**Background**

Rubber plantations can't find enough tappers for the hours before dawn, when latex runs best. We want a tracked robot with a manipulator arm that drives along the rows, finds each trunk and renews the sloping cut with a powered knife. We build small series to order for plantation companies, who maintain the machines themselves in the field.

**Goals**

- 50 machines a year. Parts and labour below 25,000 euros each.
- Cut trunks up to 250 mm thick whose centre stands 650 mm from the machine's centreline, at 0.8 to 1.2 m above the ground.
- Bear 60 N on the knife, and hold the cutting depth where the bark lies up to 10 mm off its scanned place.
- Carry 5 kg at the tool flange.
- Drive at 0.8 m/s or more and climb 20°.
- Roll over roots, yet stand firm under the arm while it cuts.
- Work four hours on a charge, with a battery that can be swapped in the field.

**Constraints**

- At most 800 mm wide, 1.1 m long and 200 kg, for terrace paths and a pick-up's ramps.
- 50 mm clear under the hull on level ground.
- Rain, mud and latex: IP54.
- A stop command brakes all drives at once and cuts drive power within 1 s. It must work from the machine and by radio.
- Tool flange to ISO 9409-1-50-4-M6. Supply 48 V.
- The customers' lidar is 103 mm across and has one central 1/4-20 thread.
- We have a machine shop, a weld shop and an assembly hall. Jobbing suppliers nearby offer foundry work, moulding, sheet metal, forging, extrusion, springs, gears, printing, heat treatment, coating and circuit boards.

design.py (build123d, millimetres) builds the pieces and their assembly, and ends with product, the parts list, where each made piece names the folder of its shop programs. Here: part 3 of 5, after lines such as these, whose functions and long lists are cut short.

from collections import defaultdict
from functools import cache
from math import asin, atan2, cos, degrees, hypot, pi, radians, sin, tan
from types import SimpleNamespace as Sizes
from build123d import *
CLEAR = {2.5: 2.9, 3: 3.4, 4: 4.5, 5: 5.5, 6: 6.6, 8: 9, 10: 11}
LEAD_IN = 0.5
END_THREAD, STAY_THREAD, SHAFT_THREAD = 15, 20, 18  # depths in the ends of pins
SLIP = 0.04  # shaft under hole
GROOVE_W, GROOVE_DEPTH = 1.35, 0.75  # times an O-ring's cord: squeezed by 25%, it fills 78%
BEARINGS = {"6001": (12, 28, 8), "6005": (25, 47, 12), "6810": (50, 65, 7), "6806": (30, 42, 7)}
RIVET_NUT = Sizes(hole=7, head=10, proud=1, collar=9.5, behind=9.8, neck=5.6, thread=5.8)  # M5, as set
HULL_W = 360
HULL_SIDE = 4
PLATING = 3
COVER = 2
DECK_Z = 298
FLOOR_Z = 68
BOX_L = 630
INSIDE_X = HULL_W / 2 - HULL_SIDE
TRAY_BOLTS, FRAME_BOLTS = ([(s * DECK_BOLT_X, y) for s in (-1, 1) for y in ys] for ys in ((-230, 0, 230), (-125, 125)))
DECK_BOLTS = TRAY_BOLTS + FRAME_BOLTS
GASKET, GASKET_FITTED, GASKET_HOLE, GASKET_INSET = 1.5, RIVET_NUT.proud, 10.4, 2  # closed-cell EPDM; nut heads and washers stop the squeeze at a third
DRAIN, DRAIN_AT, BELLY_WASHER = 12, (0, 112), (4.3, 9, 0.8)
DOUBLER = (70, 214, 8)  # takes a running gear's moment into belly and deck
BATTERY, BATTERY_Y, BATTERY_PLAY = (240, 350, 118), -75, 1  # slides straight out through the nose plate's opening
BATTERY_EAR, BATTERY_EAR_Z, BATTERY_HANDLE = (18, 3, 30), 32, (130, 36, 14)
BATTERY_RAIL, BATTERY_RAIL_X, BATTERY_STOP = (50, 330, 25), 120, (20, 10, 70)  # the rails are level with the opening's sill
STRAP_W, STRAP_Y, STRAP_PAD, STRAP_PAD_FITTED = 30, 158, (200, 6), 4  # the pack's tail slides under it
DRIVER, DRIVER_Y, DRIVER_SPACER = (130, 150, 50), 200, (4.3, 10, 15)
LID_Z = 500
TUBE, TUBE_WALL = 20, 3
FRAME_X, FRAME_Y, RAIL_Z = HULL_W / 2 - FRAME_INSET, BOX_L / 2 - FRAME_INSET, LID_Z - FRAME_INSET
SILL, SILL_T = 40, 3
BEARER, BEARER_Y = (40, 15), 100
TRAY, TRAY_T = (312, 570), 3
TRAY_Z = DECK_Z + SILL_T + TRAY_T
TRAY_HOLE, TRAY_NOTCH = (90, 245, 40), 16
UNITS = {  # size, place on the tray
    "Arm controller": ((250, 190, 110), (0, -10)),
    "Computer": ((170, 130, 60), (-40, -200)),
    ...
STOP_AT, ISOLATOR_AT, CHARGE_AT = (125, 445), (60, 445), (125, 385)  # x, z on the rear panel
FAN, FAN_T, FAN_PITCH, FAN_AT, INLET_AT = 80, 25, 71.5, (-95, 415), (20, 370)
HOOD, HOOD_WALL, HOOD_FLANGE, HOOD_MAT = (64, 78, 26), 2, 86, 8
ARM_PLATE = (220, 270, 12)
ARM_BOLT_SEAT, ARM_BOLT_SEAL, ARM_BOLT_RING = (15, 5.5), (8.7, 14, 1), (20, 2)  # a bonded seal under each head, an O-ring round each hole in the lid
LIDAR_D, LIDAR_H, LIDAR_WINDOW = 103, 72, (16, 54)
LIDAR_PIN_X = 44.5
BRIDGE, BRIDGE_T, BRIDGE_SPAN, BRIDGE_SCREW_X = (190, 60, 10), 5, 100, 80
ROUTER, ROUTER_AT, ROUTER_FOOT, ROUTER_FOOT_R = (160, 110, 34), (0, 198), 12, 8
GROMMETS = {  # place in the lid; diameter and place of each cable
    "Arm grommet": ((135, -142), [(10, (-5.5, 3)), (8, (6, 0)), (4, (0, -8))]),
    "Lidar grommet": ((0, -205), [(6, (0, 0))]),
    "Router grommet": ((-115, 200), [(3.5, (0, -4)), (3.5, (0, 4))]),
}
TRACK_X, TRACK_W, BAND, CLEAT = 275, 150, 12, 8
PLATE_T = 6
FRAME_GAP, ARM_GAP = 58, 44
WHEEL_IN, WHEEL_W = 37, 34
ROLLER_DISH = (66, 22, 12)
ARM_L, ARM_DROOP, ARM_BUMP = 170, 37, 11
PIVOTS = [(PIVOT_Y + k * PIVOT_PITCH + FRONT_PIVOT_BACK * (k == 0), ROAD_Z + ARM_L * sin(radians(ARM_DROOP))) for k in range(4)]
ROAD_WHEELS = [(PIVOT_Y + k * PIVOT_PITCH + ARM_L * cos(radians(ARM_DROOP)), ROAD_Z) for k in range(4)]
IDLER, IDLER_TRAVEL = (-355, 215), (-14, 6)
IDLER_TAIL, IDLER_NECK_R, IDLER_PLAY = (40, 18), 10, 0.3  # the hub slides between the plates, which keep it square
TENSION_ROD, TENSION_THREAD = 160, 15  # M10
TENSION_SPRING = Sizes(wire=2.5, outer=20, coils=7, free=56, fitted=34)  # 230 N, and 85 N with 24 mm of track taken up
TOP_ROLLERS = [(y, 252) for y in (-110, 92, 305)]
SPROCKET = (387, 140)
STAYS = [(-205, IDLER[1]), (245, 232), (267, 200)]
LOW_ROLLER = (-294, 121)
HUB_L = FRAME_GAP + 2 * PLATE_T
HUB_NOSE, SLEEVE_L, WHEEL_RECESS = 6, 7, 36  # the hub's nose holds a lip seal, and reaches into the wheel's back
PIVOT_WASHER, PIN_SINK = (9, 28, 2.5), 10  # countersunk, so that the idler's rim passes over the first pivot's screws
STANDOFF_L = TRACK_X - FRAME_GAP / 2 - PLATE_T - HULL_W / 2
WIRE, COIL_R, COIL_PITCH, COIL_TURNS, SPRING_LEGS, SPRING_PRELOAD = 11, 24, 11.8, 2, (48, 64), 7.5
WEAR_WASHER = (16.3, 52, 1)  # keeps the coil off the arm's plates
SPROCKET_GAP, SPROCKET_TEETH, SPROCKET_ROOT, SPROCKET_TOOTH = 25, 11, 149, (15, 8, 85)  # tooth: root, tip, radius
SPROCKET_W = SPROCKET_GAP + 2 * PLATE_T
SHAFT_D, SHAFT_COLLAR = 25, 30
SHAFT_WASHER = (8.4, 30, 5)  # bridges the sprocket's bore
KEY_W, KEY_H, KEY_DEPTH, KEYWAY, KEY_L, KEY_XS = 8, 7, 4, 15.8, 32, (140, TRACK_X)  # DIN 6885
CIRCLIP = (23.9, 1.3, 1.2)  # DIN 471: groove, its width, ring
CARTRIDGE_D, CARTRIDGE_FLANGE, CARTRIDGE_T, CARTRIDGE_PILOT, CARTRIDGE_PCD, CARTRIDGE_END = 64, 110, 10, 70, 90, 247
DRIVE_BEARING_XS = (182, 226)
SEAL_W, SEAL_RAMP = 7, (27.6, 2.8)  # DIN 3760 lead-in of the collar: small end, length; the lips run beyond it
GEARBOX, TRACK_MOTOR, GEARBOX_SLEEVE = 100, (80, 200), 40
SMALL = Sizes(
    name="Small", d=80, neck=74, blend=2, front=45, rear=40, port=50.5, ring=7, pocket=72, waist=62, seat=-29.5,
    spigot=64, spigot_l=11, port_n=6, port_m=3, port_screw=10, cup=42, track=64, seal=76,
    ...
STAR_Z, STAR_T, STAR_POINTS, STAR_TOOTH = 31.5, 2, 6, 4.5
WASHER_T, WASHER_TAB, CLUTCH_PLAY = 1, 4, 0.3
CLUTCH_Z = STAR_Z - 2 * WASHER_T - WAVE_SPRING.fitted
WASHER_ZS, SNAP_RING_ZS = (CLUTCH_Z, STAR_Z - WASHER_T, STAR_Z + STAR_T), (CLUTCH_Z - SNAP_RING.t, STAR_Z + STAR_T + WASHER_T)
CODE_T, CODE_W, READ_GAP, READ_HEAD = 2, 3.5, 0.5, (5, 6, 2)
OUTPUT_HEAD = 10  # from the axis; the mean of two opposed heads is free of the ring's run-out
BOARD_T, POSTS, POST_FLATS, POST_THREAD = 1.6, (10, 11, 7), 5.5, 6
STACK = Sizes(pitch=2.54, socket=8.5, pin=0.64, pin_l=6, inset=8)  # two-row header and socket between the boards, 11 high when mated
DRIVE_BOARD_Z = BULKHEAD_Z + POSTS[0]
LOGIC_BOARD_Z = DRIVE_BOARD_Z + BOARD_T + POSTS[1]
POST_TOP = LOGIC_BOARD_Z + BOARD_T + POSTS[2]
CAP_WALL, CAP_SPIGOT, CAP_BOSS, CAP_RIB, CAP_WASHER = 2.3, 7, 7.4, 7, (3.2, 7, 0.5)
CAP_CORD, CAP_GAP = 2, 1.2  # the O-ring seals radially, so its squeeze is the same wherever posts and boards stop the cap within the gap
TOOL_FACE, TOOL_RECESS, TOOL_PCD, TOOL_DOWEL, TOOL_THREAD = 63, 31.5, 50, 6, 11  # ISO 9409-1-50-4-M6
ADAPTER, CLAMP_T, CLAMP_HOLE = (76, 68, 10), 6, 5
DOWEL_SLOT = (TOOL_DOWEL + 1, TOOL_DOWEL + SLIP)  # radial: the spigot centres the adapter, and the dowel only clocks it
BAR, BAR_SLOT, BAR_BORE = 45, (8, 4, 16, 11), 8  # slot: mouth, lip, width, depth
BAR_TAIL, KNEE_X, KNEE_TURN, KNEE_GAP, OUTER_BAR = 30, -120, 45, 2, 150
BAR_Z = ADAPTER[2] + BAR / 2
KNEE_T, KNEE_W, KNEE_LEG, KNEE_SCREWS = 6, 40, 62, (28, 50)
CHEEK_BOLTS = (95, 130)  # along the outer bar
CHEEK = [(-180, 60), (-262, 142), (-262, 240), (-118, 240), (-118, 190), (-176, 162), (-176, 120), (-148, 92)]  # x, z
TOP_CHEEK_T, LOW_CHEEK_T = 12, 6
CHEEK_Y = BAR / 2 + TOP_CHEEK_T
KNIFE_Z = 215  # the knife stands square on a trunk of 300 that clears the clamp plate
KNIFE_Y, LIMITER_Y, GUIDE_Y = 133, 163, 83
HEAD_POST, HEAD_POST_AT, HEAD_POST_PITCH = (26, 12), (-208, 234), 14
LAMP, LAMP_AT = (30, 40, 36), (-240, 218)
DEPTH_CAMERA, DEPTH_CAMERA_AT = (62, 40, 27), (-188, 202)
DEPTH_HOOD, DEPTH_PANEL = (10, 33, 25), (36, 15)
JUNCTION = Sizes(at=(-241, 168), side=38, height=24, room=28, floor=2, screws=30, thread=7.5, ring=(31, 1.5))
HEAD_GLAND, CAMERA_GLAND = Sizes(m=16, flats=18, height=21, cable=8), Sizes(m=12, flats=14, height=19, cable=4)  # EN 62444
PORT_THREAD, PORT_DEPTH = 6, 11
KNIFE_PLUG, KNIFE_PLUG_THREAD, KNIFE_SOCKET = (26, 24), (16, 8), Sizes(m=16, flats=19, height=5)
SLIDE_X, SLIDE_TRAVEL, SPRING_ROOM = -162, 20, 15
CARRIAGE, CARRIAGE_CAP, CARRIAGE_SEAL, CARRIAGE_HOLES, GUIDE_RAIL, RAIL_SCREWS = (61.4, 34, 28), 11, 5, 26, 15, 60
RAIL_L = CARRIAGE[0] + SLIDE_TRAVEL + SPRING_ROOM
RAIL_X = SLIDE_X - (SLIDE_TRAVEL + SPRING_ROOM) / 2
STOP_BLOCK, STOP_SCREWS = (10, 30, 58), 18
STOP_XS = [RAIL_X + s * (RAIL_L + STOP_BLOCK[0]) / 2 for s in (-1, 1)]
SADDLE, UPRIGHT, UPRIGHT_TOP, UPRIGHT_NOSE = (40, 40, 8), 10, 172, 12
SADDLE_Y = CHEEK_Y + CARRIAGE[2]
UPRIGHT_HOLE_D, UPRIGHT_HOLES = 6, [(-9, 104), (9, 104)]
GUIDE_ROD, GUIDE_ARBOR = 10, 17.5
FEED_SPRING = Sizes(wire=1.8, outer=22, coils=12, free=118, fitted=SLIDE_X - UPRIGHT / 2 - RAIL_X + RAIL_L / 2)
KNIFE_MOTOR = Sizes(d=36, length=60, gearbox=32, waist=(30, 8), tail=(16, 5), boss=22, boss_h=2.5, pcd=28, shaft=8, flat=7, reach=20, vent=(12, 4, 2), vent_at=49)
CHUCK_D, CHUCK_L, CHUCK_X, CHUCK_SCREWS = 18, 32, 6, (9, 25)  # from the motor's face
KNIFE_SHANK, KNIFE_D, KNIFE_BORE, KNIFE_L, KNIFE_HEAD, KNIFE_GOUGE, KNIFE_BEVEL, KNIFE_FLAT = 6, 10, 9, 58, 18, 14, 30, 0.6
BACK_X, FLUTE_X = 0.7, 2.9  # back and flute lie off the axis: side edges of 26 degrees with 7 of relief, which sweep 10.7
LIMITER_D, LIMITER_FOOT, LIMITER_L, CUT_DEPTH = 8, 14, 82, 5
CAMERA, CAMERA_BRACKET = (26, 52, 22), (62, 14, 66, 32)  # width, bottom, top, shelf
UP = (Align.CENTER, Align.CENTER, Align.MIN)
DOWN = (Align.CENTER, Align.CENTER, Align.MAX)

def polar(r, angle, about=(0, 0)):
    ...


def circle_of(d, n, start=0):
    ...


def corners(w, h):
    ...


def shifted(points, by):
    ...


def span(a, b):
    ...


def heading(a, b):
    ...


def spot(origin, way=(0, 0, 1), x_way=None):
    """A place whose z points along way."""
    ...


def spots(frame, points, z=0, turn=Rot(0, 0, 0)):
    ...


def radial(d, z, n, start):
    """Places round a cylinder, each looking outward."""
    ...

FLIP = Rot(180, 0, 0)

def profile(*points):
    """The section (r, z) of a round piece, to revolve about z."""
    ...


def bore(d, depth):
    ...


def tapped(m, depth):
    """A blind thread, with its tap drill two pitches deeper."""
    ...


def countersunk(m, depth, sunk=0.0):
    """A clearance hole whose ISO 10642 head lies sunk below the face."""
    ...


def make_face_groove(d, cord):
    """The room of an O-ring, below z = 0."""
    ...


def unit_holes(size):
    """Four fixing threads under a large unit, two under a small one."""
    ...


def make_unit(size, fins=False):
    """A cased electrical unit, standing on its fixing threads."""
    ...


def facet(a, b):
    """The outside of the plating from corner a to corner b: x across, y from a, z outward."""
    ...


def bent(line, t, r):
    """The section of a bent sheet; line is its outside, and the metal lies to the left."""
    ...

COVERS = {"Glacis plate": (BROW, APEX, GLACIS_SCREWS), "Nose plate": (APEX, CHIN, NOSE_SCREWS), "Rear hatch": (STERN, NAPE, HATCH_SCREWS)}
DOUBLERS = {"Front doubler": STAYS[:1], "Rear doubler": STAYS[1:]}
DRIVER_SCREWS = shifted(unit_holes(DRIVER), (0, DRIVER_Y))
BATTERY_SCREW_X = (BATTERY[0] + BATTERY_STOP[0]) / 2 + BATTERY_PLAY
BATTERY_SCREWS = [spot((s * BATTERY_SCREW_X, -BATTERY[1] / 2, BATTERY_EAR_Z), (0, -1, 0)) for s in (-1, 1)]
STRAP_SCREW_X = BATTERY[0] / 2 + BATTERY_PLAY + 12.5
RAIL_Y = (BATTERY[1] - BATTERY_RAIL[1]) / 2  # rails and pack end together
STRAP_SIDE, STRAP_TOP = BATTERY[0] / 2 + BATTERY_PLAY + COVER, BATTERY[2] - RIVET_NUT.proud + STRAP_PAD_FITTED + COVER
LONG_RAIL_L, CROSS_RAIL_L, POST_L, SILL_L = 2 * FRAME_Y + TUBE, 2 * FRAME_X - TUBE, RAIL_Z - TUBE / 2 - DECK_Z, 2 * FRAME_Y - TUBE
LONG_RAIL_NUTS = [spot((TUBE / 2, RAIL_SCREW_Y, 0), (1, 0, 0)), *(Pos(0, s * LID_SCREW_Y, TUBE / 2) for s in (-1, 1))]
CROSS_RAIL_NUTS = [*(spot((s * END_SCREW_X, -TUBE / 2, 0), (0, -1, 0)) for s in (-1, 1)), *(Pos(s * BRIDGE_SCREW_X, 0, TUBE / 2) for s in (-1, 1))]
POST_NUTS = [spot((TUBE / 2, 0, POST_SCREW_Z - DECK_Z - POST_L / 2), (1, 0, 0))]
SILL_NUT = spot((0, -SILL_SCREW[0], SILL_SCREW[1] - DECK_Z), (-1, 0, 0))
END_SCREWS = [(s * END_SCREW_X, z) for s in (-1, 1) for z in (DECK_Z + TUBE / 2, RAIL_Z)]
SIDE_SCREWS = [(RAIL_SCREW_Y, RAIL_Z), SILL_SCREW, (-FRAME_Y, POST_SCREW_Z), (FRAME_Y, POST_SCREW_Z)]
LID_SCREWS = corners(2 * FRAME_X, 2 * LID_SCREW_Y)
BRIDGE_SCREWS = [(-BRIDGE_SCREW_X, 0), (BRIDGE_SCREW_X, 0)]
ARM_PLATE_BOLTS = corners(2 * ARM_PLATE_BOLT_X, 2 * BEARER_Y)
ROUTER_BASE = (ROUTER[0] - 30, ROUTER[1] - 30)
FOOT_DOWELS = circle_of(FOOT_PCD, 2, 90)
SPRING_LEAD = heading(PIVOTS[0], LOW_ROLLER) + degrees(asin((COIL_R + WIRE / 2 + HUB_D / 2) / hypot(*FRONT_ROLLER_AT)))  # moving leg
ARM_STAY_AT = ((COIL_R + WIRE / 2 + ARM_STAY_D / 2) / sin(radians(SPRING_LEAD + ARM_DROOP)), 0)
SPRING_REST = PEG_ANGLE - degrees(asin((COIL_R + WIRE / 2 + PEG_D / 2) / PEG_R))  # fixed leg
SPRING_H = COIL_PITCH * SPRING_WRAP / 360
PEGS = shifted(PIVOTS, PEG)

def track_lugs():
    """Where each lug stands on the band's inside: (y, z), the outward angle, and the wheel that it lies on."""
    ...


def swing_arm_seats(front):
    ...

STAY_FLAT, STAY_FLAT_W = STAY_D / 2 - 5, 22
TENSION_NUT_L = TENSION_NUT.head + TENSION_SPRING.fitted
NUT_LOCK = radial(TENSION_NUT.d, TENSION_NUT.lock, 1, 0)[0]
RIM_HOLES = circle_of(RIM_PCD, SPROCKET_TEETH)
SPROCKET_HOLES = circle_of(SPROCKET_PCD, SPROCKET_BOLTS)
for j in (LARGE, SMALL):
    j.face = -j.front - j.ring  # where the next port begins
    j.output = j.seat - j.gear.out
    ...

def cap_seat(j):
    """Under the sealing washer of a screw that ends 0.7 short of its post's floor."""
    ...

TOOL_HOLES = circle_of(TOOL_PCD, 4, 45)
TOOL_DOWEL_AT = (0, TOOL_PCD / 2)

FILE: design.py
# Knife head

KNEE = spot((KNEE_X, 0, BAR_Z), (0, 0, 1))
OUTER_BAR_FRAME = KNEE * Rot(0, KNEE_TURN, 0)  # the outer bar runs toward its -x
MITRE = KNEE_TURN / 2
CHEEK_FRAME = Rot(90, 0, 0)  # cheeks are drawn in (x, z), with their thickness downward
CHEEK_BAR_HOLES = [polar(s, 180 - KNEE_TURN, (KNEE_X, BAR_Z)) for s in CHEEK_BOLTS]
CHEEK_POST_HOLES = shifted([(-HEAD_POST_PITCH / 2, 0), (HEAD_POST_PITCH / 2, 0)], HEAD_POST_AT)
RAIL_HOLES = [(RAIL_X + s * RAIL_SCREWS / 2, KNIFE_Z) for s in (-1, 1)]
STOP_HOLES = [(x, KNIFE_Z + s * STOP_SCREWS / 2) for x in STOP_XS for s in (-1, 1)]
LAMP_HOLES, DEPTH_CAMERA_HOLES = shifted([(x, -y) for x, y in unit_holes(LAMP)], LAMP_AT), shifted(unit_holes(DEPTH_CAMERA), DEPTH_CAMERA_AT)
JUNCTION_SCREWS = corners(JUNCTION.screws, JUNCTION.screws)
JUNCTION_FEET = JUNCTION_SCREWS[::2]
JUNCTION_PORTS = {name: (sizes.m, radial(JUNCTION.side, JUNCTION.height / 2, 1, angle)[0])
                  for name, sizes, angle in (("Camera gland", CAMERA_GLAND, 0), ("Knife socket", KNIFE_SOCKET, 180), ("Head cable gland", HEAD_GLAND, 270))}
KNEE_BACK = BAR / 2 * sin(radians(MITRE)) / cos(radians(MITRE))  # the back of each bar runs on past the knee


def dowel_slot():
    with BuildSketch() as slot:
        with Locations(TOOL_DOWEL_AT):
            SlotOverall(*DOWEL_SLOT, rotation=90)
    return slot.sketch


def make_tool_adapter():
    with BuildPart() as plate:
        with BuildSketch():
            RectangleRounded(*ADAPTER[:2], 4)
        extrude(amount=ADAPTER[2])
        Cylinder(TOOL_RECESS / 2 - 0.02, 4, align=DOWN)
        with Locations(*TOOL_HOLES):
            Hole(CLEAR[6] / 2)
        extrude(dowel_slot(), amount=ADAPTER[2], mode=Mode.SUBTRACT)
    return plate.part


def make_clamp_plate():
    with BuildPart() as plate:
        with BuildSketch():
            RectangleRounded(*ADAPTER[:2], 4)
            Circle(CLAMP_HOLE / 2, mode=Mode.SUBTRACT)
        extrude(amount=CLAMP_T)
        with Locations(*spots(Pos(), TOOL_HOLES, CLAMP_T)):
            countersunk(6, CLAMP_T)
    return plate.part


def bar_outline():
    mouth, lip, width, depth = BAR_SLOT
    r = BAR / 2
    side = [(r, 2 - r), (r, -mouth / 2), (r - lip, -mouth / 2), (r - lip, -width / 2), (r - depth + 3, -width / 2), (r - depth, 3 - width / 2)]
    side += [(x, -y) for x, y in side[::-1]]
    return [polar(hypot(*p), heading((0, 0), p) + 90 * k) for k in range(4) for p in side]


def bar_holes(outer):
    """Threads for the knee strap in the floor of the rear slot, and bolt holes for the cheeks or the tool flange."""
    way = -1 if outer else 1
    bolts = [spot((-s, BAR / 2, 0), (0, 1, 0)) for s in CHEEK_BOLTS] if outer else spots(Pos(-KNEE_X, 0), TOOL_HOLES, BAR / 2)
    return [spot((way * (s - KNEE_BACK), 0, BAR_SLOT[3] - BAR / 2), (0, 0, -1)) for s in KNEE_SCREWS], bolts


def make_head_bar(outer):
    """Slotted profile along x, mitred at the knee, which is the origin."""
    way = -1 if outer else 1
    taps, bolts = bar_holes(outer)
    with BuildPart() as bar:
        with BuildSketch(Plane.YZ.offset(-way * BAR / 2)):
            Polygon(*bar_outline(), align=None)
            Circle(BAR_BORE / 2, mode=Mode.SUBTRACT)
        extrude(amount=way * (BAR / 2 + (OUTER_BAR if outer else BAR_TAIL - KNEE_X)))
        split(bisect_by=Plane((way * KNEE_GAP, 0, 0), z_dir=(way * cos(radians(MITRE)), 0, -sin(radians(MITRE)))))
        with Locations(*taps):
            bore(6, BAR / 2 - BAR_SLOT[3])
        with Locations(*bolts):
            bore(CLEAR[6], BAR)
    return bar.part


KNEE_LINE = [(KNEE_LEG, 0), (0, 0), polar(KNEE_LEG, 180 - KNEE_TURN)]
KNEE_STRAP_HOLES = [Pos(0, s, 0) for s in KNEE_SCREWS] + [Rot(-KNEE_TURN, 0, 0) * Pos(0, -s, 0) for s in KNEE_SCREWS]


def make_knee_strap():
    """Its inside corner is the origin; one leg lies along y under z = 0."""
    with BuildPart() as strap:
        extrude(bent(KNEE_LINE, KNEE_T, KNEE_T), amount=KNEE_W / 2, both=True)
        with Locations(*KNEE_STRAP_HOLES):
            bore(CLEAR[6], KNEE_T)
    return strap.part


def cheek_holes(top):
    if top:
        return [(6, CHEEK_BAR_HOLES), (5, CHEEK_POST_HOLES), (CLEAR[5], RAIL_HOLES), (CLEAR[4], STOP_HOLES)]
    return [(CLEAR[6], CHEEK_BAR_HOLES), (CLEAR[5], CHEEK_POST_HOLES), (CLEAR[4], LAMP_HOLES + DEPTH_CAMERA_HOLES + shifted(JUNCTION_FEET, JUNCTION.at))]


def make_cheek(top):
    with BuildPart() as cheek:
        with BuildSketch() as outline:
            Polygon(*CHEEK[::-1], align=None)
            fillet(outline.vertices(), 6)
            for d, points in cheek_holes(top):
                with Locations(*points):
                    Circle(d / 2, mode=Mode.SUBTRACT)
        extrude(amount=TOP_CHEEK_T if top else LOW_CHEEK_T)
    return cheek.part


def make_head_post():
    with BuildPart() as post:
        Box(*HEAD_POST, BAR)
        with GridLocations(HEAD_POST_PITCH, 1, 2, 1):
            Hole(CLEAR[5] / 2)
    return post.part


def make_guide_rail():
    with BuildPart() as rail:
        Box(RAIL_L, GUIDE_RAIL, GUIDE_RAIL, align=UP)
        with Locations(*(Pos(0, s * GUIDE_RAIL / 2, 9) for s in (-1, 1))):
            Box(RAIL_L, 4, 4, mode=Mode.SUBTRACT)
        with Locations(*spots(Pos(), [(-RAIL_SCREWS / 2, 0), (RAIL_SCREWS / 2, 0)], 0, FLIP)):
            bore(5, 9)
    return rail.part


def make_carriage():
    """z counts from the rail's foot."""
    length, width, top = CARRIAGE
    with BuildPart() as block:
        with Locations((0, 0, 4.3)):
            Box(length - 2 * CARRIAGE_CAP, width, top - 4.3, align=UP)
            Box(length - 2 * CARRIAGE_SEAL, width - 1, top - 5.3, align=UP)
            Box(length, width - 2, top - 6.3, align=UP)
        Box(length, GUIDE_RAIL + 0.1, GUIDE_RAIL + 0.05, align=UP, mode=Mode.SUBTRACT)
        with Locations(*(Pos(0, s * (GUIDE_RAIL / 2 + 0.05), 9) for s in (-1, 1))):
            Box(length, 4, 3.9)
        with Locations(*spots(Pos(), corners(CARRIAGE_HOLES, CARRIAGE_HOLES), top)):
            bore(4, 5)
    return block.part


def make_slide_stop():
    with BuildPart() as stop:
        Box(*STOP_BLOCK, align=UP)
        with Locations(spot((STOP_BLOCK[0] / 2, 0, GUIDE_Y - CHEEK_Y), (1, 0, 0))):
            bore(CLEAR[5], STOP_BLOCK[0])
        with Locations(*spots(Pos(), [(0, -STOP_SCREWS / 2), (0, STOP_SCREWS / 2)], 0, FLIP)):
            tapped(4, 10)
    return stop.part


GUIDE_ARBOR_L = FEED_SPRING.fitted - SLIDE_TRAVEL


def make_guide_rod():
    """Its thick end guides the feed spring, and its shoulder is the slide's rear stop."""
    end = RAIL_L / 2
    with BuildPart() as rod:
        revolve(profile((0, -end), (GUIDE_ARBOR / 2, -end, LEAD_IN), (GUIDE_ARBOR / 2, GUIDE_ARBOR_L - end, 1), (GUIDE_ROD / 2, GUIDE_ARBOR_L - end), (GUIDE_ROD / 2, end, LEAD_IN), (0, end)), Axis.Z)
        with Locations(Pos(0, 0, end), FLIP * Pos(0, 0, end)):
            tapped(5, END_THREAD)
    return rod.part


BRACKET_H = UPRIGHT_TOP - SADDLE_Y
MOTOR_HOLES = circle_of(KNIFE_MOTOR.pcd, 4, 45)
BRACKET_HOLES = [(KNIFE_MOTOR.boss + 0.05, [(0, KNIFE_Y - SADDLE_Y)]), (GUIDE_ROD + 1, [(0, GUIDE_Y - SADDLE_Y)]), (LIMITER_D, [(0, LIMITER_Y - SADDLE_Y)]),
                 (CLEAR[3], shifted(MOTOR_HOLES, (0, KNIFE_Y - SADDLE_Y))), (UPRIGHT_HOLE_D, shifted(UPRIGHT_HOLES, (0, -SADDLE_Y)))]


def upright_outline():
    """Straight up to the motor, then tapering to a round nose over the limiter."""
    r, motor, nose = SADDLE[1] / 2, (0, KNIFE_Y - SADDLE_Y), (0, BRACKET_H - UPRIGHT_NOSE)
    lean = degrees(asin((r - UPRIGHT_NOSE) / span(motor, nose)))
    with BuildSketch() as outline:
        with BuildLine():
            CenterArc(nose, UPRIGHT_NOSE, lean, 180 - 2 * lean)
            Polyline((r, motor[1]), (r, 0), (-r, 0), (-r, motor[1]))
            for start, side in ((0, lean), (180 - lean, 180 - lean)):
                CenterArc(motor, r, start, lean)
                Line(polar(r, side, motor), polar(UPRIGHT_NOSE, side, nose))
        make_face()
    return outline.sketch

def make_knife_bracket():
    with BuildPart() as bracket:
        Box(*SADDLE, align=UP)
        extrude(Plane.YZ * upright_outline(), amount=UPRIGHT / 2, both=True)
        with Locations(*spots(Pos(), corners(CARRIAGE_HOLES, CARRIAGE_HOLES), SADDLE[2])):
            bore(CLEAR[4], SADDLE[2])
        with BuildSketch(Plane.YZ):
            for d, points in BRACKET_HOLES:
                with Locations(*points):
                    Circle(d / 2)
        extrude(amount=UPRIGHT / 2, both=True, mode=Mode.SUBTRACT)
        with Locations((0, 0, BRACKET_H)):
            bore(4, UPRIGHT_TOP - LIMITER_Y)
    return bracket.part


def make_knife_motor():
    m = KNIFE_MOTOR
    back, can = m.tail[1] - m.length, -m.gearbox - m.waist[1]
    with BuildPart() as motor:
        revolve(profile((0, -m.length), (m.tail[0] / 2, -m.length, 1), (m.tail[0] / 2, back), (m.d / 2 - 1, back, 1.5), (m.d / 2 - 1, can, 0.5), (m.waist[0] / 2, can), (m.waist[0] / 2, -m.gearbox),
                        (m.d / 2, -m.gearbox, 0.5), (m.d / 2, 0, 0.5), (m.boss / 2, 0), (m.boss / 2, m.boss_h), (0, m.boss_h)), Axis.Z)
        with Locations((0, 0, m.boss_h)):
            bore(m.shaft + 0.1, 10 + m.boss_h)
        with Locations(*MOTOR_HOLES):
            bore(3, 7)
        with Locations((0, 0, -m.vent_at)):
            with PolarLocations(m.d / 2 - 1, 4):
                Box(2 * m.vent[2], *m.vent[:2], mode=Mode.SUBTRACT)
    return motor.part


def make_knife_motor_shaft():
    m = KNIFE_MOTOR
    with BuildPart() as shaft:
        with Locations((0, 0, -9.9)):
            Cylinder(m.shaft / 2, m.reach + 9.9, align=UP)
        with Locations((m.flat, 0, m.reach)):
            Box(m.shaft, m.shaft, 15, align=DOWN, mode=Mode.SUBTRACT)
    return shaft.part


KNIFE_SEAT = KNIFE_MOTOR.reach - CHUCK_X  # the knife bottoms on the motor's shaft
CHUCK_STEP = KNIFE_SEAT + 2


def make_chuck():
    with BuildPart() as chuck:
        revolve(profile((0, 0), (CHUCK_D / 2, 0, LEAD_IN), (CHUCK_D / 2, CHUCK_L, 2), (0, CHUCK_L)), Axis.Z)
        with Locations(FLIP):
            bore(KNIFE_SHANK + 0.02, CHUCK_L)
            bore(KNIFE_MOTOR.shaft - 0.2, CHUCK_STEP)
            bore(KNIFE_MOTOR.shaft + 0.02, CHUCK_STEP - 1)
        with Locations(*(spot((CHUCK_D / 2, 0, z), (1, 0, 0)) for z in CHUCK_SCREWS)):
            bore(4, CHUCK_D / 2)
    return chuck.part


KNIFE_NECK = KNIFE_L - KNIFE_HEAD
KNIFE_STEM = [(KNIFE_SHANK / 2, KNIFE_NECK - 3), (KNIFE_SHANK / 2 + 1, KNIFE_NECK)]
KNIFE_LIP = [polar(s, KNIFE_BEVEL - 90, (KNIFE_BORE / 2, KNIFE_L)) for s in (8, -0.5)]  # about the flute


def make_knife():
    """A rotary gouge of crescent section; its nose is bevelled to a keen lip."""
    with BuildPart() as nose:
        revolve(profile(*KNIFE_LIP, (KNIFE_D, KNIFE_LIP[1][1]), (KNIFE_D, KNIFE_LIP[0][1])), Axis.Z)
    with BuildPart() as knife:
        revolve(profile((0, 0), (KNIFE_SHANK / 2, 0, LEAD_IN), *KNIFE_STEM, (0, KNIFE_NECK)), Axis.Z)
        with Locations((BACK_X, 0, KNIFE_NECK)):
            Cylinder(KNIFE_D / 2, KNIFE_HEAD + 0.2, align=UP)
        with Locations((FLUTE_X, 0, KNIFE_L + 1)):
            bore(KNIFE_BORE, KNIFE_GOUGE + 1)
        with Locations((FLUTE_X, 0)):
            add(nose.part, mode=Mode.SUBTRACT)
        with Locations((KNIFE_SHANK - KNIFE_FLAT, 0, CHUCK_SCREWS[1] - KNIFE_SEAT)):
            Box(KNIFE_SHANK, KNIFE_SHANK, 10, mode=Mode.SUBTRACT)
    return knife.part


def make_limiter():
    r = (LIMITER_D - SLIP) / 2
    with BuildPart() as limiter:
        revolve(profile((0, 0), (r, 0, LEAD_IN), (r, LIMITER_L - 13), (LIMITER_FOOT / 2, LIMITER_L - 9), (LIMITER_FOOT / 2, LIMITER_L, 3), (0, LIMITER_L)), Axis.Z)
    return limiter.part


CAMERA_LINE = [(COVER, CAMERA_BRACKET[1]), (COVER, CAMERA_BRACKET[2]), (-CAMERA_BRACKET[3], CAMERA_BRACKET[2])]
CAMERA_BRACKET_HOLES = [(y, -x) for x, y in SMALL.posts if x < 0]
CAMERA_SEAT = spot((0, -CAMERA_BRACKET[3] / 2, CAMERA_BRACKET[2]), (0, 0, 1), (0, -1, 0))


def make_camera_bracket():
    """Stands on two posts of the wrist's cap, which end at y = 0, and reaches over it."""
    with BuildPart() as bracket:
        extrude(bent(CAMERA_LINE, COVER, COVER), amount=CAMERA_BRACKET[0] / 2, both=True)
        with Locations(*(spot((x, COVER, z), (0, 1, 0)) for x, z in CAMERA_BRACKET_HOLES)):
            bore(CLEAR[3], COVER)
        with Locations(*spots(CAMERA_SEAT, unit_holes(CAMERA))):
            bore(CLEAR[4], COVER)
    return bracket.part


def make_camera(size):
    """A cased camera or lamp that looks along +x."""
    case = make_unit(size)
    with BuildPart() as camera:
        add(case)
        with Locations(spot((size[0] / 2, 0, size[2] / 2), (1, 0, 0))):
            Cylinder(0.4 * min(size[1:]), 4, align=UP)
    return camera.part


def make_depth_camera():
    """A hood stands round its lens, and its outer flank has a sunk panel."""
    case, (length, width, height) = make_camera(DEPTH_CAMERA), DEPTH_CAMERA
    with BuildPart() as camera:
        add(case)
        with BuildSketch(Plane((length / 2, 0, height / 2), (0, 1, 0), (1, 0, 0))):
            RectangleRounded(*DEPTH_HOOD[1:], 3)
            RectangleRounded(DEPTH_HOOD[1] - 3, DEPTH_HOOD[2] - 3, 1.5, mode=Mode.SUBTRACT)
        extrude(amount=DEPTH_HOOD[0])
        with Locations((0, width / 2, height / 2)):
            Box(DEPTH_PANEL[0], 1, DEPTH_PANEL[1], mode=Mode.SUBTRACT)
    return camera.part


def make_junction_box():
    """The head's cable ends in it: crimped splices feed the depth camera's lead, and the cores of knife motor and lamp go to the socket."""
    b, groove = JUNCTION, make_face_groove(*JUNCTION.ring)
    with BuildPart() as box:
        Box(b.side, b.side, b.height, align=UP)
        with Locations((0, b.side / 2, b.height / 2)):
            Cylinder(b.height / 2, b.side, rotation=(0, 90, 0))
        with Locations((0, 0, b.height)):
            bore(b.room, b.height - b.floor)
            add(groove, mode=Mode.SUBTRACT)
        for m, at in JUNCTION_PORTS.values():
            with Locations(at):
                bore(m, PORT_DEPTH)
        with Locations(*spots(Pos(), JUNCTION_SCREWS, b.height)):
            tapped(3, b.thread)
        with Locations(*spots(Pos(), JUNCTION_FEET, 0, FLIP)):
            tapped(4, b.thread)
    return box.part


def make_junction_lid():
    with BuildPart() as lid:
        with BuildSketch():
            RectangleRounded(JUNCTION.side, JUNCTION.side, 2)
            with Locations(*JUNCTION_SCREWS):
                Circle(CLEAR[3] / 2, mode=Mode.SUBTRACT)
        extrude(amount=COVER)
    return lid.part


def make_knife_socket():
    s, (m, depth) = KNIFE_SOCKET, KNIFE_PLUG_THREAD
    with BuildPart() as socket:
        with BuildSketch():
            RegularPolygon(s.flats / 2, 6, major_radius=False)
        extrude(amount=s.height)
        Cylinder(s.m / 2, PORT_THREAD, align=DOWN)
        Cylinder(m / 2, s.height + depth, align=UP)
    return socket.part


def make_knife_plug():
    (d, length), (m, depth) = KNIFE_PLUG, KNIFE_PLUG_THREAD
    with BuildPart() as plug:
        revolve(profile((m / 2, 0), (d / 2, 0, 1), (d / 2, depth + 2, 1), (d / 2 - 2, depth + 2), (d / 2 - 2, length, 3), (0, length), (0, depth + 1), (m / 2, depth + 1)), Axis.Z)
        with PolarLocations(d / 2 + 0.5, 12):
            Cylinder(1.2, depth + 2, align=UP, mode=Mode.SUBTRACT)
    return plug.part


# Where each copy stands, on which body, and at which step it goes in

places, bodies = defaultdict(list), defaultdict(list, hull=[])
order, joins, joints, couples, stops, springs, drives, cables = [], [], [], [], [], [], [], []
SCREW_NAMES = {"ISO4762": "Cap screw", "ISO7380": "Button screw", "ISO10642": "Countersunk screw", "ISO4026": "Set screw"}
OUT, BACK, ALONG = (0, 0, 1), (0, 0, -1), (1, 0, 0)


def point(at, x=0, y=0, z=0):
    return [round(v, 3) for v in (at * Pos(x, y, z)).position]


def way_of(at, way=OUT):
    return [round(v, 6) + 0.0 for v in (at * Pos(*way)).position - at.position]


def copy_of(piece, body, at):
    places[piece].append(at)
    bodies[body].append(name := f"{piece}-{len(places[piece])}")
    return name


def step(steps, names, at, way=OUT, travel=40):
    steps.append({"put": names, "from": way_of(at, way), "travel": travel})
    return names


def put(steps, piece, body, ats, way=OUT, travel=40):
    """Copies of one piece, each coming from its own way; gives their names, or the name of a single one."""
    many, by_way, names = isinstance(ats, list), defaultdict(list), []
    for at in ats if many else [ats]:
        names.append(copy_of(piece, body, at))
        by_way[tuple(way_of(at, way))].append(names[-1])
    steps += [{"put": some, "from": list(way), "travel": travel} for way, some in by_way.items()]
    return names if many else names[0]


def screw(steps, standard, m, length, body, ats):
    return put(steps, f"{SCREW_NAMES[standard]} M{m}x{length}", body, ats, OUT, length + 3)


def group(steps, name, inner, at, way=OUT, travel=40, path=None):
    steps += [{"group": name, "steps": inner}, {"put": ["@" + name], **({"path": path} if path else {"from": way_of(at, way), "travel": travel})}]


def join(kind, one, *others):
    joins.extend([one, other, kind] for other in others)


def joint(name, on, moves, at, kind="hinge", way=OUT, **more):
    joints.append({"name": name, "type": kind, "on": on, "moves": moves, "at": point(at), "axis": way_of(at, way), **more})
    return name


def bearing(steps, code, fixed, turning, at, way, travel):
    return step(steps, [copy_of(f"Bearing {code} outer ring", fixed, at), copy_of(f"Bearing {code} inner ring", turning, at)], at, way, travel)


def cable(d, finish, *route, bend=None):
    """route: (body, corner), rounded to bend, or four diameters."""
    ps = [Vector(p) for _, p in route]
    ways = [(b - a).normalized() for a, b in zip(ps, ps[1:])]
    through = [(route[0][0], ps[0], ways[0])]
    for k in range(1, len(ps) - 1):
        half = radians(ways[k - 1].get_angle(ways[k])) / 2
        room = min((ps[k] - ps[k - 1]).length * (0.98 if k == 1 else 0.49), (ps[k + 1] - ps[k]).length * (0.98 if k == len(ps) - 2 else 0.49))
        reach = min((bend or 4 * d) * sin(half) / cos(half), room)
        through += [(route[k][0], ps[k] - ways[k - 1] * reach, ways[k - 1])] * (reach > 0.5) + [(route[k][0], ps[k] + ways[k] * reach, ways[k])]
    through.append((route[-1][0], ps[-1], ways[-1]))
    cables.append({"d": d, "finish": finish, "through": [[body, [round(v, 2) for v in p], [round(v, 4) for v in way]] for body, p, way in through]})


def on(body, frame, *points):
    return [(body, point(frame, *p)) for p in points]


WORLD = Pos()


def flat(x, p=(0, 0), turn=0):
    """A piece drawn in (y, z), with its middle at x."""
    return spot((x, *p), (1, 0, 0), (0, 1, 0)) * Rot(0, 0, turn)


def outward(s, x, p):
    """On side s, x from the middle of the hull, looking away from it."""
    return spot((s * x, *p), (s, 0, 0), (0, 1, 0))


FLOOR = Pos(0, BATTERY_Y, FLOOR_Z + PLATING)
PACK = FLOOR * Pos(0, 0, BATTERY_RAIL[2])
STRAP_NUTS = spots(PACK, [(s * STRAP_SCREW_X, STRAP_Y) for s in (-1, 1)])
DRIVER_Z = FLOOR_Z + PLATING + DRIVER_SPACER[2]


def fit_hull_side(steps, s):
    side = put(steps, "Hull side", "hull", flat(s * (INSIDE_X + HULL_SIDE / 2)))
    join("weld", side, *(put(steps, name, "hull", flat(s * (INSIDE_X - DOUBLER[2] / 2)), (0, 0, -s), 10) for name in DOUBLERS))
    return side


def fit_hull():
    first = fit_hull_side(order, -1)
    belly = put(order, "Belly", "hull", WORLD, ALONG, 20)
    rails = put(order, "Battery rail", "hull", [FLOOR * Pos(s * BATTERY_RAIL_X, RAIL_Y, BATTERY_RAIL[2] / 2) * Rot(0, 0, 90 - 90 * s) for s in (-1, 1)], OUT, 10)
    join("weld", belly, *rails)
    stop_y = BATTERY_EAR[1] + (BATTERY_STOP[1] - BATTERY[1]) / 2
    join("weld", belly, *put(order, "Battery stop", "hull", [FLOOR * Pos(s * BATTERY_SCREW_X, stop_y) for s in (-1, 1)], OUT, 10))
    steps = []
    deck = put(steps, "Deck frame", "hull", WORLD)
    join("weld", deck, *put(steps, "Weld nut M6", "hull", spots(WORLD, DECK_BOLTS, DECK_Z - PLATING, FLIP), OUT, 3))
    join("weld", deck, *put(steps, "Weld nut M5", "hull", [at for a, b, screws in COVERS.values() for at in spots(facet(a, b), screws, -PLATING, FLIP)], OUT, 1))
    group(order, "deck", steps, WORLD, ALONG, 20)
    steps = []
    second = fit_hull_side(steps, 1)
    group(order, "left side", steps, WORLD, ALONG, 20)
    for side in (first, second):  # MIG, continuous and watertight
        join("weld", side, belly, deck)
    join("weld", belly, deck)
    for rail, at in zip(rails, STRAP_NUTS):
        join("stake", rail, put(order, "Rivet nut M5", "hull", at, OUT, 12))


def fit_wheel(steps, name, piece, end):
    wheel = put(steps, piece, name, end, OUT, 45)
    seat, length = (WHEEL_W + 4 - ROLLER_DISH[2], 16) if piece == "Roller" else (WHEEL_W + 2, 25)
    screw(steps, "ISO7380", 6, length, name, end * Pos(0, 0, seat))
    return wheel


def fit_wheel_pair(steps, s, name, piece, p, carrier, hub):
    """Axle, bearings, seals and inner wheel; the outer wheel follows once the track is on. Each hub's locating seat lies toward +x."""
    middle = outward(s, TRACK_X, p)
    ends = [middle * Pos(0, 0, HUB_L / 2), middle * FLIP * Pos(0, 0, HUB_L / 2)]
    rings = [bearing(steps, "6001", carrier, name, ends[1] * Pos(0, 0, -BEARINGS["6001"][2]), OUT, 12)]
    axle = put(steps, "Axle", name, middle, OUT, 110)
    rings.append(bearing(steps, "6001", carrier, name, ends[0] * Pos(0, 0, -BEARINGS["6001"][2]), OUT, 32))
    put(steps, "Seal sleeve", name, ends, OUT, 25)
    seals = put(steps, "Hub seal", carrier, [end * Pos(0, 0, HUB_NOSE) * FLIP for end in ends], BACK, 25)
    join("press", hub, rings[s > 0][0], *seals)
    join("press", axle, *(pair[1] for pair in rings))
    outer, inner = (end * Rot(0, 0, 18 + p[0]) for end in ends)
    joint(name, carrier, name, flat(s * TRACK_X, p))
    return name, fit_wheel(steps, name, piece, inner), piece, outer


def fit_swing_arm(steps, s, side, k):
    """Built on the bench: the spring is wound in a jig, and the peg, pushed through the slots, keeps it wound."""
    name, pivot, front, own = f"{side} swing arm {k + 1}", PIVOTS[k], k == 0, []
    away, middle = (0, 0, s), flat(s * TRACK_X, pivot, heading(pivot, ROAD_WHEELS[k]))
    piece, faces = "Front arm plate" if front else "Swing arm plate", [middle * Pos(0, 0, t * s * (ARM_GAP + PLATE_T) / 2) for t in (-1, 1)]
    inner = put(own, piece, name, faces[0])
    hubs = put(own, "Road hub", name, spots(middle, swing_arm_seats(front)[1][1]), away, 26)
    if not front:
        put(own, "Arm stay", name, middle * Pos(*ARM_STAY_AT), away, 10)
    washers = [middle * Pos(0, 0, (t * s * (ARM_GAP - WEAR_WASHER[2]) - WEAR_WASHER[2]) / 2) for t in (-1, 1)]
    put(own, "Wear washer", name, washers[0], away, 55)
    spring = put(own, "Left spring" if s > 0 else "Right spring", name, flat(s * TRACK_X, pivot), away, 55)
    pin = put(own, "Pivot pin", "hull", middle, away, 70)
    put(own, "Wear washer", name, washers[1], away, 26)
    outer = put(own, piece, name, faces[1], away, 26)
    skins = [outward(s, TRACK_X, pivot) * turn * Pos(0, 0, ARM_GAP / 2 + PLATE_T) for turn in (FLIP, Pos())]
    for plate, bush in zip((inner, outer), put(own, "Pivot bush", name, skins, OUT, 16)):
        join("press", plate, bush, *hubs)
    if not front:
        screw(own, "ISO7380", 6, 16, name, [middle * Pos(*ARM_STAY_AT) * turn * Pos(0, 0, ARM_GAP / 2 + PLATE_T) for turn in (FLIP, Pos())])
    peg = put(own, "Spring peg", "hull", flat(s * TRACK_X, PEGS[k]), away, 70)
    group(steps, name, own, middle, away, 40)
    joint(name, "hull", name, middle, range=[0, ARM_BUMP])
    stops.extend({"joint": name, "at": at, "between": [inner, peg]} for at in (0, ARM_BUMP))
    axis = flat(s * TRACK_X, pivot)
    tips = [polar(leg, angle, polar(COIL_R, angle + turn)) for leg, angle, turn in zip(SPRING_LEGS, (SPRING_REST, SPRING_LEAD), (90, -90))]
    springs.append({"copy": spring, "from": ["hull", point(axis, *tips[0], -s * SPRING_H / 2)], "to": [name, point(axis, *tips[1], s * SPRING_H / 2)]})
    return name, hubs


def fit_tensioner(steps, s, side, plate):
    """The nut's sleeve takes the track's pull to the stay; the spring moves the idler out when the arms rise and the loop slackens."""
    name, own = f"{side} tensioner", []
    seat = spot((s * TRACK_X, STAYS[0][0] - STAY_FLAT, IDLER[1]), (0, 1, 0), (s, 0, 0))
    head, foot = seat * Pos(0, 0, -TENSION_NUT_L), seat * Pos(0, 0, -TENSION_SPRING.fitted)
    hub = put(own, "Idler hub", name, flat(s * TRACK_X, IDLER))
    rod_end = spot((s * TRACK_X, IDLER[0] + IDLER_TAIL[0] - TENSION_THREAD + TENSION_ROD, IDLER[1]), (0, 1, 0))
    put(own, "Tension rod", name, rod_end, OUT, TENSION_THREAD + 3)  # with strong thread locker
    nut = put(own, "Tension nut", name, head, OUT, 100)
    put(own, "Tension lock screw", name, head * NUT_LOCK, OUT, 9)
    spring = put(own, "Tension spring", "hull", foot, OUT, 80)
    stay = put(own, "Tension stay", "hull", flat(s * TRACK_X, STAYS[0], 180), (-1, 0, 0), 50)
    group(steps, name, own, flat(0), (0, 0, s), 70)
    joint(name, "hull", name, seat, "slide", BACK, range=[0, -IDLER_TRAVEL[0]])
    stops.extend([{"joint": name, "at": 0, "between": [nut, stay]}, {"joint": name, "at": -IDLER_TRAVEL[0], "between": [hub, plate]}])
    springs.append({"copy": spring, "from": ["hull", point(seat)], "to": [name, point(foot)]})
    return name, hub


def fit_running_gear(s, side):
    steps, away, skin = [], (0, 0, s), FRAME_GAP / 2 + PLATE_T
    inner = put(steps, "Inner track plate", "hull", flat(s * (TRACK_X - skin + PLATE_T / 2)))
    arms = [fit_swing_arm(steps, s, side, k) for k in range(len(PIVOTS))]
    roller_hubs = put(steps, "Roller hub", "hull", [flat(s * TRACK_X, p) for p in TOP_ROLLERS], away, 16)
    put(steps, "Frame stay", "hull", [outward(s, TRACK_X, p) for p in STAYS[1:]], OUT, 10)
    tensioner = fit_tensioner(steps, s, side, inner)
    outer = put(steps, "Outer track plate", "hull", flat(s * (TRACK_X + skin - PLATE_T / 2)), away, 16)
    join("glue", inner, *roller_hubs)  # retaining compound; the outer plate slips off them
    faces = [outward(s, TRACK_X, p) * turn * Pos(0, 0, skin) for turn in (Pos(), FLIP) for p in PIVOTS]
    put(steps, "Pivot washer", "hull", faces, OUT, 5)
    screw(steps, "ISO10642", 6, 12, "hull", [at * Pos(0, 0, PIVOT_WASHER[2]) for at in faces])
    put(steps, "Washer M10", "hull", [outward(s, TRACK_X + skin, p) for p in STAYS], OUT, 5)
    screw(steps, "ISO7380", 10, 16, "hull", [outward(s, TRACK_X + skin + 2, p) for p in STAYS])
    wheels = [fit_wheel_pair(steps, s, f"{side} road wheel {k + 1}", "Road wheel", p, arm, hubs[0]) for k, ((arm, hubs), p) in enumerate(zip(arms, ROAD_WHEELS))]
    wheels += [fit_wheel_pair(steps, s, f"{side} top roller {k + 1}", "Roller", p, "hull", hub) for k, (p, hub) in enumerate(zip(TOP_ROLLERS, roller_hubs))]
    wheels.append(fit_wheel_pair(steps, s, f"{side} low roller", "Roller", LOW_ROLLER, arms[0][0], arms[0][1][1]))
    wheels.append(fit_wheel_pair(steps, s, f"{side} idler", "Idler wheel", IDLER, *tensioner))
    put(order, "Standoff", "hull", [outward(s, (HULL_W + STANDOFF_L) / 2, p) for p in STAYS], OUT, 10)
    group(order, f"{side} running gear", steps, flat(0), away, 160)
    for p in STAYS:
        screw(order, "ISO4762", 10, 90, "hull", outward(s, INSIDE_X - DOUBLER[2], p) * FLIP)
        order[-1] = {"put": order[-1]["put"], "path": [[-s * 135, 0, 0], [0, 0, 130]]}
    return wheels


def fit_final_drive(s, side, wheels):
    name, axis = f"{side} sprocket", outward(s, 0, SPROCKET)
    phase = [angle for _, angle, wheel in track_lugs() if wheel == SPROCKET][1] + 180 / SPROCKET_TEETH
    shaft_axis, box = axis * Rot(0, 0, s * phase), flat(s * (INSIDE_X - GEARBOX / 2), SPROCKET)
    motor = [copy_of("Track gearmotor", "hull", box), copy_of("Track gearmotor output", name, box * Rot(0, 0, phase))]
    order.append({"put": motor, "path": [[-s * 55, 0, 0], [0, -170, 0], [0, 0, 240]]})
    steps = []
    housing = put(steps, "Bearing housing", "hull", axis)
    rings = [bearing(steps, "6005", "hull", name, axis * Pos(0, 0, x), way, 25) for x, way in zip(DRIVE_BEARING_XS, (BACK, OUT))]
    seal = put(steps, "Shaft seal", "hull", axis * Pos(0, 0, CARTRIDGE_END - SEAL_W - 0.5), OUT, 12)
    shaft = put(steps, "Drive shaft", name, shaft_axis, OUT, 140)
    clip = put(steps, "Shaft circlip", name, axis * Pos(0, 0, DRIVE_BEARING_XS[0] - CIRCLIP[2]), BACK, 80)
    keys = put(steps, "Shaft key", name, [shaft_axis * spot((SHAFT_D / 2 - KEY_DEPTH, 0, x), (1, 0, 0), (0, 0, 1)) for x in KEY_XS], OUT, 8)
    join("press", housing, seal, *(pair[0] for pair in rings))
    join("press", shaft, *keys, *(pair[1] for pair in rings))
    join("snap", shaft, clip)
    group(order, f"{side} drive shaft", steps, axis, OUT, 140)
    screw(order, "ISO4762", 8, 25, "hull", spots(axis, circle_of(CARTRIDGE_PCD, 4, 45), HULL_W / 2 + CARTRIDGE_T))
    steps, middle = [], shaft_axis * Pos(0, 0, TRACK_X)
    put(steps, "Sprocket disc", name, middle * Pos(0, 0, -(SPROCKET_GAP + PLATE_T) / 2))
    put(steps, "Sprocket hub", name, middle, OUT, 10)
    put(steps, "Sprocket rim", name, middle, OUT, 35)
    disc = put(steps, "Sprocket disc", name, middle * Pos(0, 0, (SPROCKET_GAP + PLATE_T) / 2), OUT, 10)
    for standard, m, holes in (("ISO4762", 6, SPROCKET_HOLES), ("ISO7380", 5, RIM_HOLES)):
        screw(steps, standard, m, 45, name, spots(middle, holes, SPROCKET_W / 2))
        put(steps, f"Lock nut M{m}", name, spots(middle, holes, -SPROCKET_W / 2, FLIP), OUT, 10)
    track = copy_of("Track", "hull", flat(s * TRACK_X))
    steps.append({"put": [track], "in_place": "wound"})
    group(order, name, steps, axis, OUT, 160)  # the loop is laid round the sprocket, and both slide on before the outer wheels
    put(order, "Shaft end washer", name, middle * Pos(0, 0, SPROCKET_W / 2), OUT, 5)
    screw(order, "ISO7380", 8, 20, name, middle * Pos(0, 0, SPROCKET_W / 2 + SHAFT_WASHER[2]))  # with thread locker
    joint(name, "hull", name, flat(s * TRACK_X, SPROCKET))
    drives.append({"joint": name, "by": motor, "rated": 64, "peak": 130, "speed": 600, "brake": True})
    for wheel, inner, piece, end in wheels:
        fit_wheel(order, wheel, piece, end)
        couples.append({"follows": wheel, "drive": name, "between": [inner, disc], "belt": track})


def fit_hull_inside():
    join("snap", "Belly-1", put(order, "Drain valve", "hull", Pos(*DRAIN_AT, FLOOR_Z) * FLIP, OUT, 10))
    put(order, "Driver spacer", "hull", spots(WORLD, DRIVER_SCREWS, FLOOR_Z + PLATING), OUT, 260)
    put(order, "Track driver", "hull", Pos(0, DRIVER_Y, DRIVER_Z), OUT, 260)
    put(order, "Sealing washer M4", "hull", spots(WORLD, DRIVER_SCREWS, FLOOR_Z, FLIP), OUT, 5)
    screw(order, "ISO7380", 4, 25, "hull", spots(WORLD, DRIVER_SCREWS, FLOOR_Z - BELLY_WASHER[2], FLIP))
    steps, at = [], PACK * Pos(0, STRAP_Y, RIVET_NUT.proud) * Rot(0, 0, 90)
    join("glue", put(steps, "Battery strap", "hull", at), put(steps, "Strap pad", "hull", at * Pos(0, 0, STRAP_TOP - COVER), BACK, 10))
    group(order, "strap", steps, at, OUT, 260)
    screw(order, "ISO7380", 5, 12, "hull", [at * Pos(0, 0, RIVET_NUT.proud + COVER) for at in STRAP_NUTS])


def fit_battery():
    put(order, "Battery", "hull", PACK, (0, -1, 0), 500)
    screw(order, "ISO4762", 6, 12, "hull", [PACK * at for at in BATTERY_SCREWS])


def with_gasket(piece, gasket, at):
    """The first steps of a cover: its self-adhesive gasket goes on its inside."""
    steps = []
    join("glue", put(steps, piece, "hull", at), put(steps, gasket, "hull", at * Pos(0, 0, -GASKET), BACK, 5))
    return steps


SIDES = (Pos(), Rot(0, 0, 180))
REAR = spot((0, BOX_L / 2 - COVER, 0), (0, 1, 0), (-1, 0, 0))
LID = Pos(0, 0, LID_Z)
LIDAR = LID * Pos(0, -FRAME_Y, BRIDGE[2])


def fit_box():
    steps = []
    sills = put(steps, "Sill", "hull", [side * Pos(FRAME_X + TUBE / 2, 0, DECK_Z) * Rot(0, 0, 180) for side in SIDES])
    low = put(steps, "Cross rail", "hull", [side * Pos(0, -FRAME_Y, DECK_Z + TUBE / 2) for side in SIDES])
    posts = [put(steps, "Corner post", "hull", [side * Pos(FRAME_X, y, DECK_Z + POST_L / 2) for y in (-FRAME_Y, FRAME_Y)], ALONG, 25) for side in SIDES]
    rails = put(steps, "Long rail", "hull", [side * Pos(FRAME_X, 0, RAIL_Z) for side in SIDES], OUT, 10)
    high = put(steps, "Cross rail", "hull", [side * Pos(0, -FRAME_Y, RAIL_Z) for side in SIDES], OUT, 25)
    bearers = put(steps, "Arm bearer", "hull", [Pos(0, y, LID_Z - COVER - BEARER[1] / 2) for y in (-BEARER_Y, BEARER_Y)], OUT, 25)
    for k in (0, 1):  # MIG
        join("weld", rails[k], *posts[k], *high, *bearers)
        join("weld", sills[k], *posts[k])
        join("weld", low[k], posts[0][k], posts[1][1 - k])
    seats = [(sills, [SILL_NUT]), (posts[0] + posts[1], POST_NUTS), (rails, LONG_RAIL_NUTS), (low + high[1:], CROSS_RAIL_NUTS[:2]), (high[:1], CROSS_RAIL_NUTS)]
    for member, nuts in ((member, nuts) for members, nuts in seats for member in members):
        piece, number = member.rsplit("-", 1)
        join("stake", member, *put(steps, "Rivet nut M5", "hull", [places[piece][int(number) - 1] * at for at in nuts], OUT, 12))  # set by pulling
    group(order, "frame", steps, WORLD, OUT, 40)  # bedded on the deck in a bead of polyurethane sealant
    screw(order, "ISO4762", 6, 12, "hull", spots(WORLD, FRAME_BOLTS, DECK_Z + SILL_T))
    steps, tray = [], Pos(0, 0, TRAY_Z)
    plate = put(steps, "Tray", "hull", tray * Pos(0, 0, -TRAY_T))
    join("snap", plate, put(steps, "Tray grommet", "hull", tray * Pos(*TRAY_HOLE[:2]), OUT, 10))
    for name, (size, at) in UNITS.items():
        put(steps, name, "hull", tray * Pos(*at), OUT, 10)
    screw(steps, "ISO7380", 4, 10, "hull", [at for size, p in UNITS.values() for at in spots(tray * Pos(*p), unit_holes(size), -TRAY_T, FLIP)])
    group(order, "tray", steps, WORLD, path=[[0, 0, 25], [0, -620, 0]])
    screw(order, "ISO4762", 6, 16, "hull", spots(tray, TRAY_BOLTS))
    steps = with_gasket("Lid", "Lid gasket", LID * Pos(0, 0, -COVER))
    join("snap", "Lid-1", *(put(steps, name, "hull", LID * Pos(*at), OUT, 8) for name, (at, _) in GROMMETS.items()))
    router = LID * Pos(*ROUTER_AT, GASKET_FITTED)
    own = with_gasket("Router", "Router gasket", router)
    join("glue", "Router-1", *put(own, "Washer M5", "hull", spots(router, unit_holes(ROUTER_BASE), 0, FLIP), OUT, 5))
    group(steps, "router", own, router, OUT, 10)
    screw(steps, "ISO7380", 4, 10, "hull", spots(LID * Pos(*ROUTER_AT), unit_holes(ROUTER_BASE), -COVER, FLIP))
    group(order, "lid", steps, WORLD, OUT, 20)
    screw(order, "ISO7380", 5, 12, "hull", spots(LID, LID_SCREWS))
    put(order, "Arm plate O-ring", "hull", spots(LID, ARM_PLATE_BOLTS, GROOVE_DEPTH * ARM_BOLT_RING[1] / 2), OUT, 5)
    plate = put(order, "Arm plate", "hull", LID, OUT, 10)
    seats = spots(LID, ARM_PLATE_BOLTS, ARM_PLATE[2] - ARM_BOLT_SEAT[1])
    put(order, "Bonded seal M8", "hull", seats, OUT, 10)
    screw(order, "ISO7380", 8, 25, "hull", [at * Pos(0, 0, ARM_BOLT_SEAL[2]) for at in seats])
    join("press", plate, *put(order, "Dowel 6x16", "hull", spots(LID, FOOT_DOWELS, ARM_PLATE[2] - 11), OUT, 20))
    steps = []
    bridge = put(steps, "Lidar bridge", "hull", LIDAR * Pos(0, 0, -BRIDGE[2]))
    join("press", bridge, *put(steps, "Dowel 4x10", "hull", spots(LIDAR, [(-LIDAR_PIN_X, 0), (LIDAR_PIN_X, 0)], -BRIDGE_T), OUT, 12))
    step(steps, [copy_of(piece, "hull", LIDAR * Pos(0, 0, z)) for piece, z in zip(("Lidar base", "Lidar window", "Lidar cap"), (0, *LIDAR_WINDOW))], LIDAR, OUT, 10)
    put(steps, "Tripod screw", "hull", LIDAR * Pos(0, 0, -BRIDGE_T) * FLIP, OUT, 14)
    group(order, "lidar", steps, WORLD, OUT, 20)
    screw(order, "ISO7380", 5, 20, "hull", spots(LIDAR, BRIDGE_SCREWS, BRIDGE_T - BRIDGE[2]))

def fit_panels():
    for k, side in enumerate(SIDES):
        at = side * flat(HULL_W / 2 - COVER)
        group(order, f"side panel {k + 1}", with_gasket("Side panel", "Side gasket", at), at, path=[way_of(at, (0, 0, 8)), [0, 0, 220]])
        screw(order, "ISO7380", 5, 12, "hull", spots(at, SIDE_SCREWS, COVER))
    front = Rot(0, 0, 180) * REAR
    group(order, "front panel", with_gasket("Front panel", "End gasket", front), front, OUT, 60)
    steps = with_gasket("Rear panel", "End gasket", REAR)
    put(steps, "Fan", "hull", REAR * Pos(*FAN_AT, -FAN_T), BACK, 10)
    hoods = spots(REAR, (FAN_AT, INLET_AT), COVER)
    put(steps, "Vent hood", "hull", hoods, OUT, 10)
    screw(steps, "ISO7380", 4, 12, "hull", [at for hood in hoods for at in spots(hood, corners(FAN_PITCH, FAN_PITCH), HOOD_WALL)])
    put(steps, "Lock nut M4", "hull", spots(hoods[1], corners(FAN_PITCH, FAN_PITCH), -COVER, FLIP), OUT, 10)
    for piece, p in (("Stop button", STOP_AT), ("Isolator", ISOLATOR_AT), ("Charging socket", CHARGE_AT)):
        put(steps, piece, "hull", REAR * Pos(*p, COVER), OUT, 20)
        put(steps, piece + " contacts", "hull", REAR * Pos(*p) * FLIP, OUT, 18)
    group(order, "rear panel", steps, REAR, OUT, 60)
    for at in (front, REAR):
        screw(order, "ISO7380", 5, 12, "hull", spots(at, END_SCREWS, COVER))
    for name, (a, b, screws) in COVERS.items():
        at = facet(a, b) * Pos(0, 0, GASKET_FITTED)
        steps = with_gasket(name, name + " gasket", at)
        join("glue", name + "-1", *put(steps, "Washer M5", "hull", spots(at, screws, 0, FLIP), OUT, 5))
        group(order, name.lower(), steps, at, OUT, 4)
        screw(order, "ISO7380", 5, 10, "hull", spots(at, screws, COVER))


def fit_clutch(steps, j, name, frame, shaft):
    """Gives the washer and the star that the spring presses together."""
    def stack(piece, z, body=name + " rotor"):
        return put(steps, f"{j.name} {piece}", body, frame * Pos(0, 0, z), OUT, 40)

    join("snap", shaft, stack("snap ring", SNAP_RING_ZS[0]))
    stack("clutch washer", WASHER_ZS[0])
    stack("wave spring", CLUTCH_Z + WASHER_T)
    pair = [stack("clutch washer", WASHER_ZS[1]), stack("brake star", STAR_Z, name + " clutch")]
    stack("clutch washer", WASHER_ZS[2])
    join("snap", shaft, stack("snap ring", SNAP_RING_ZS[1]))
    return pair


def fit_boards(steps, j, name, case, frame):
    """Motor and brake are plugged into the drive board; the logic board then plugs straight onto it, and posts of its own hold it."""
    heads = ("Rotor", [j.rotor_head], -READ_HEAD[2], BACK), ("Output", [OUTPUT_HEAD, -OUTPUT_HEAD], BOARD_T, OUT)
    mated = frame * Pos(0, STACK.inset - j.board_r, DRIVE_BOARD_Z + BOARD_T + STACK.socket)
    for post, z, kind, (head, ys, head_z, way) in zip(POSTS, (DRIVE_BOARD_Z, LOGIC_BOARD_Z), ("drive", "logic"), heads):
        put(steps, f"Board post {post}", case, spots(frame, j.posts, z - post), OUT, 40)
        own, at = [], frame * Pos(0, 0, z)
        board = put(own, f"{j.name} {kind} board", case, at)
        join("solder", board, *put(own, head + " encoder head", case, spots(at, [(0, y) for y in ys], head_z, Rot(0, 0, 90)), way, 5))
        half = "socket" if kind == "drive" else "header"
        join("solder", board, put(own, f"{j.name} stacking {half}", case, mated, OUT if kind == "drive" else BACK, 5))
        if kind == "logic":  # steadies the cable tube and its encoder ring
            join("glue", board, put(own, "Tube bush", case, at * FLIP, OUT, 5))
        group(steps, f"{name} {kind} board", own, frame, OUT, 35)
    put(steps, f"Board post {POSTS[2]}", case, spots(frame, j.posts, POST_TOP - POSTS[2]), OUT, 20)


CAMERA_POST_TOP = cap_seat(SMALL) + CAP_WASHER[2] + POSTS[2]


def fit_cap(j, case, frame, bracket):
    """All four holes are sealed in the cap's own seats; under the camera's bracket, posts with blind threads stand in for two screws."""
    put(order, j.name + " cap O-ring", case, frame * Pos(0, 0, j.cap_groove + GROOVE_W * CAP_CORD / 2), OUT, 25)
    put(order, j.name + " cap", case, frame, OUT, 25)
    put(order, "Sealing washer M3", case, spots(frame, j.posts, cap_seat(j)), OUT, 8)
    posts, seat = [p for p in j.posts if bracket and p[0] < 0], cap_seat(j) + CAP_WASHER[2]
    screw(order, "ISO4762", 3, j.cap_screw, case, spots(frame, [p for p in j.posts if p not in posts], seat))
    if bracket:
        put(order, f"Board post {POSTS[2]}", case, spots(frame, posts, seat), OUT, 12)
        own, at = [], frame * spot((0, 0, CAMERA_POST_TOP), (-1, 0, 0), (0, -1, 0))
        put(own, "Camera bracket", case, at)
        put(own, "Code camera", case, at * CAMERA_SEAT, OUT, 10)
        screw(own, "ISO7380", 4, 10, case, spots(at * CAMERA_SEAT, unit_holes(CAMERA), -COVER, FLIP))
        group(order, "code camera", own, frame, OUT, 40)
        put(order, "Sealing washer M3", case, spots(frame, posts, CAMERA_POST_TOP + COVER), OUT, 8)
        screw(order, "ISO4762", 3, 8, case, spots(frame, posts, CAMERA_POST_TOP + COVER + CAP_WASHER[2]))
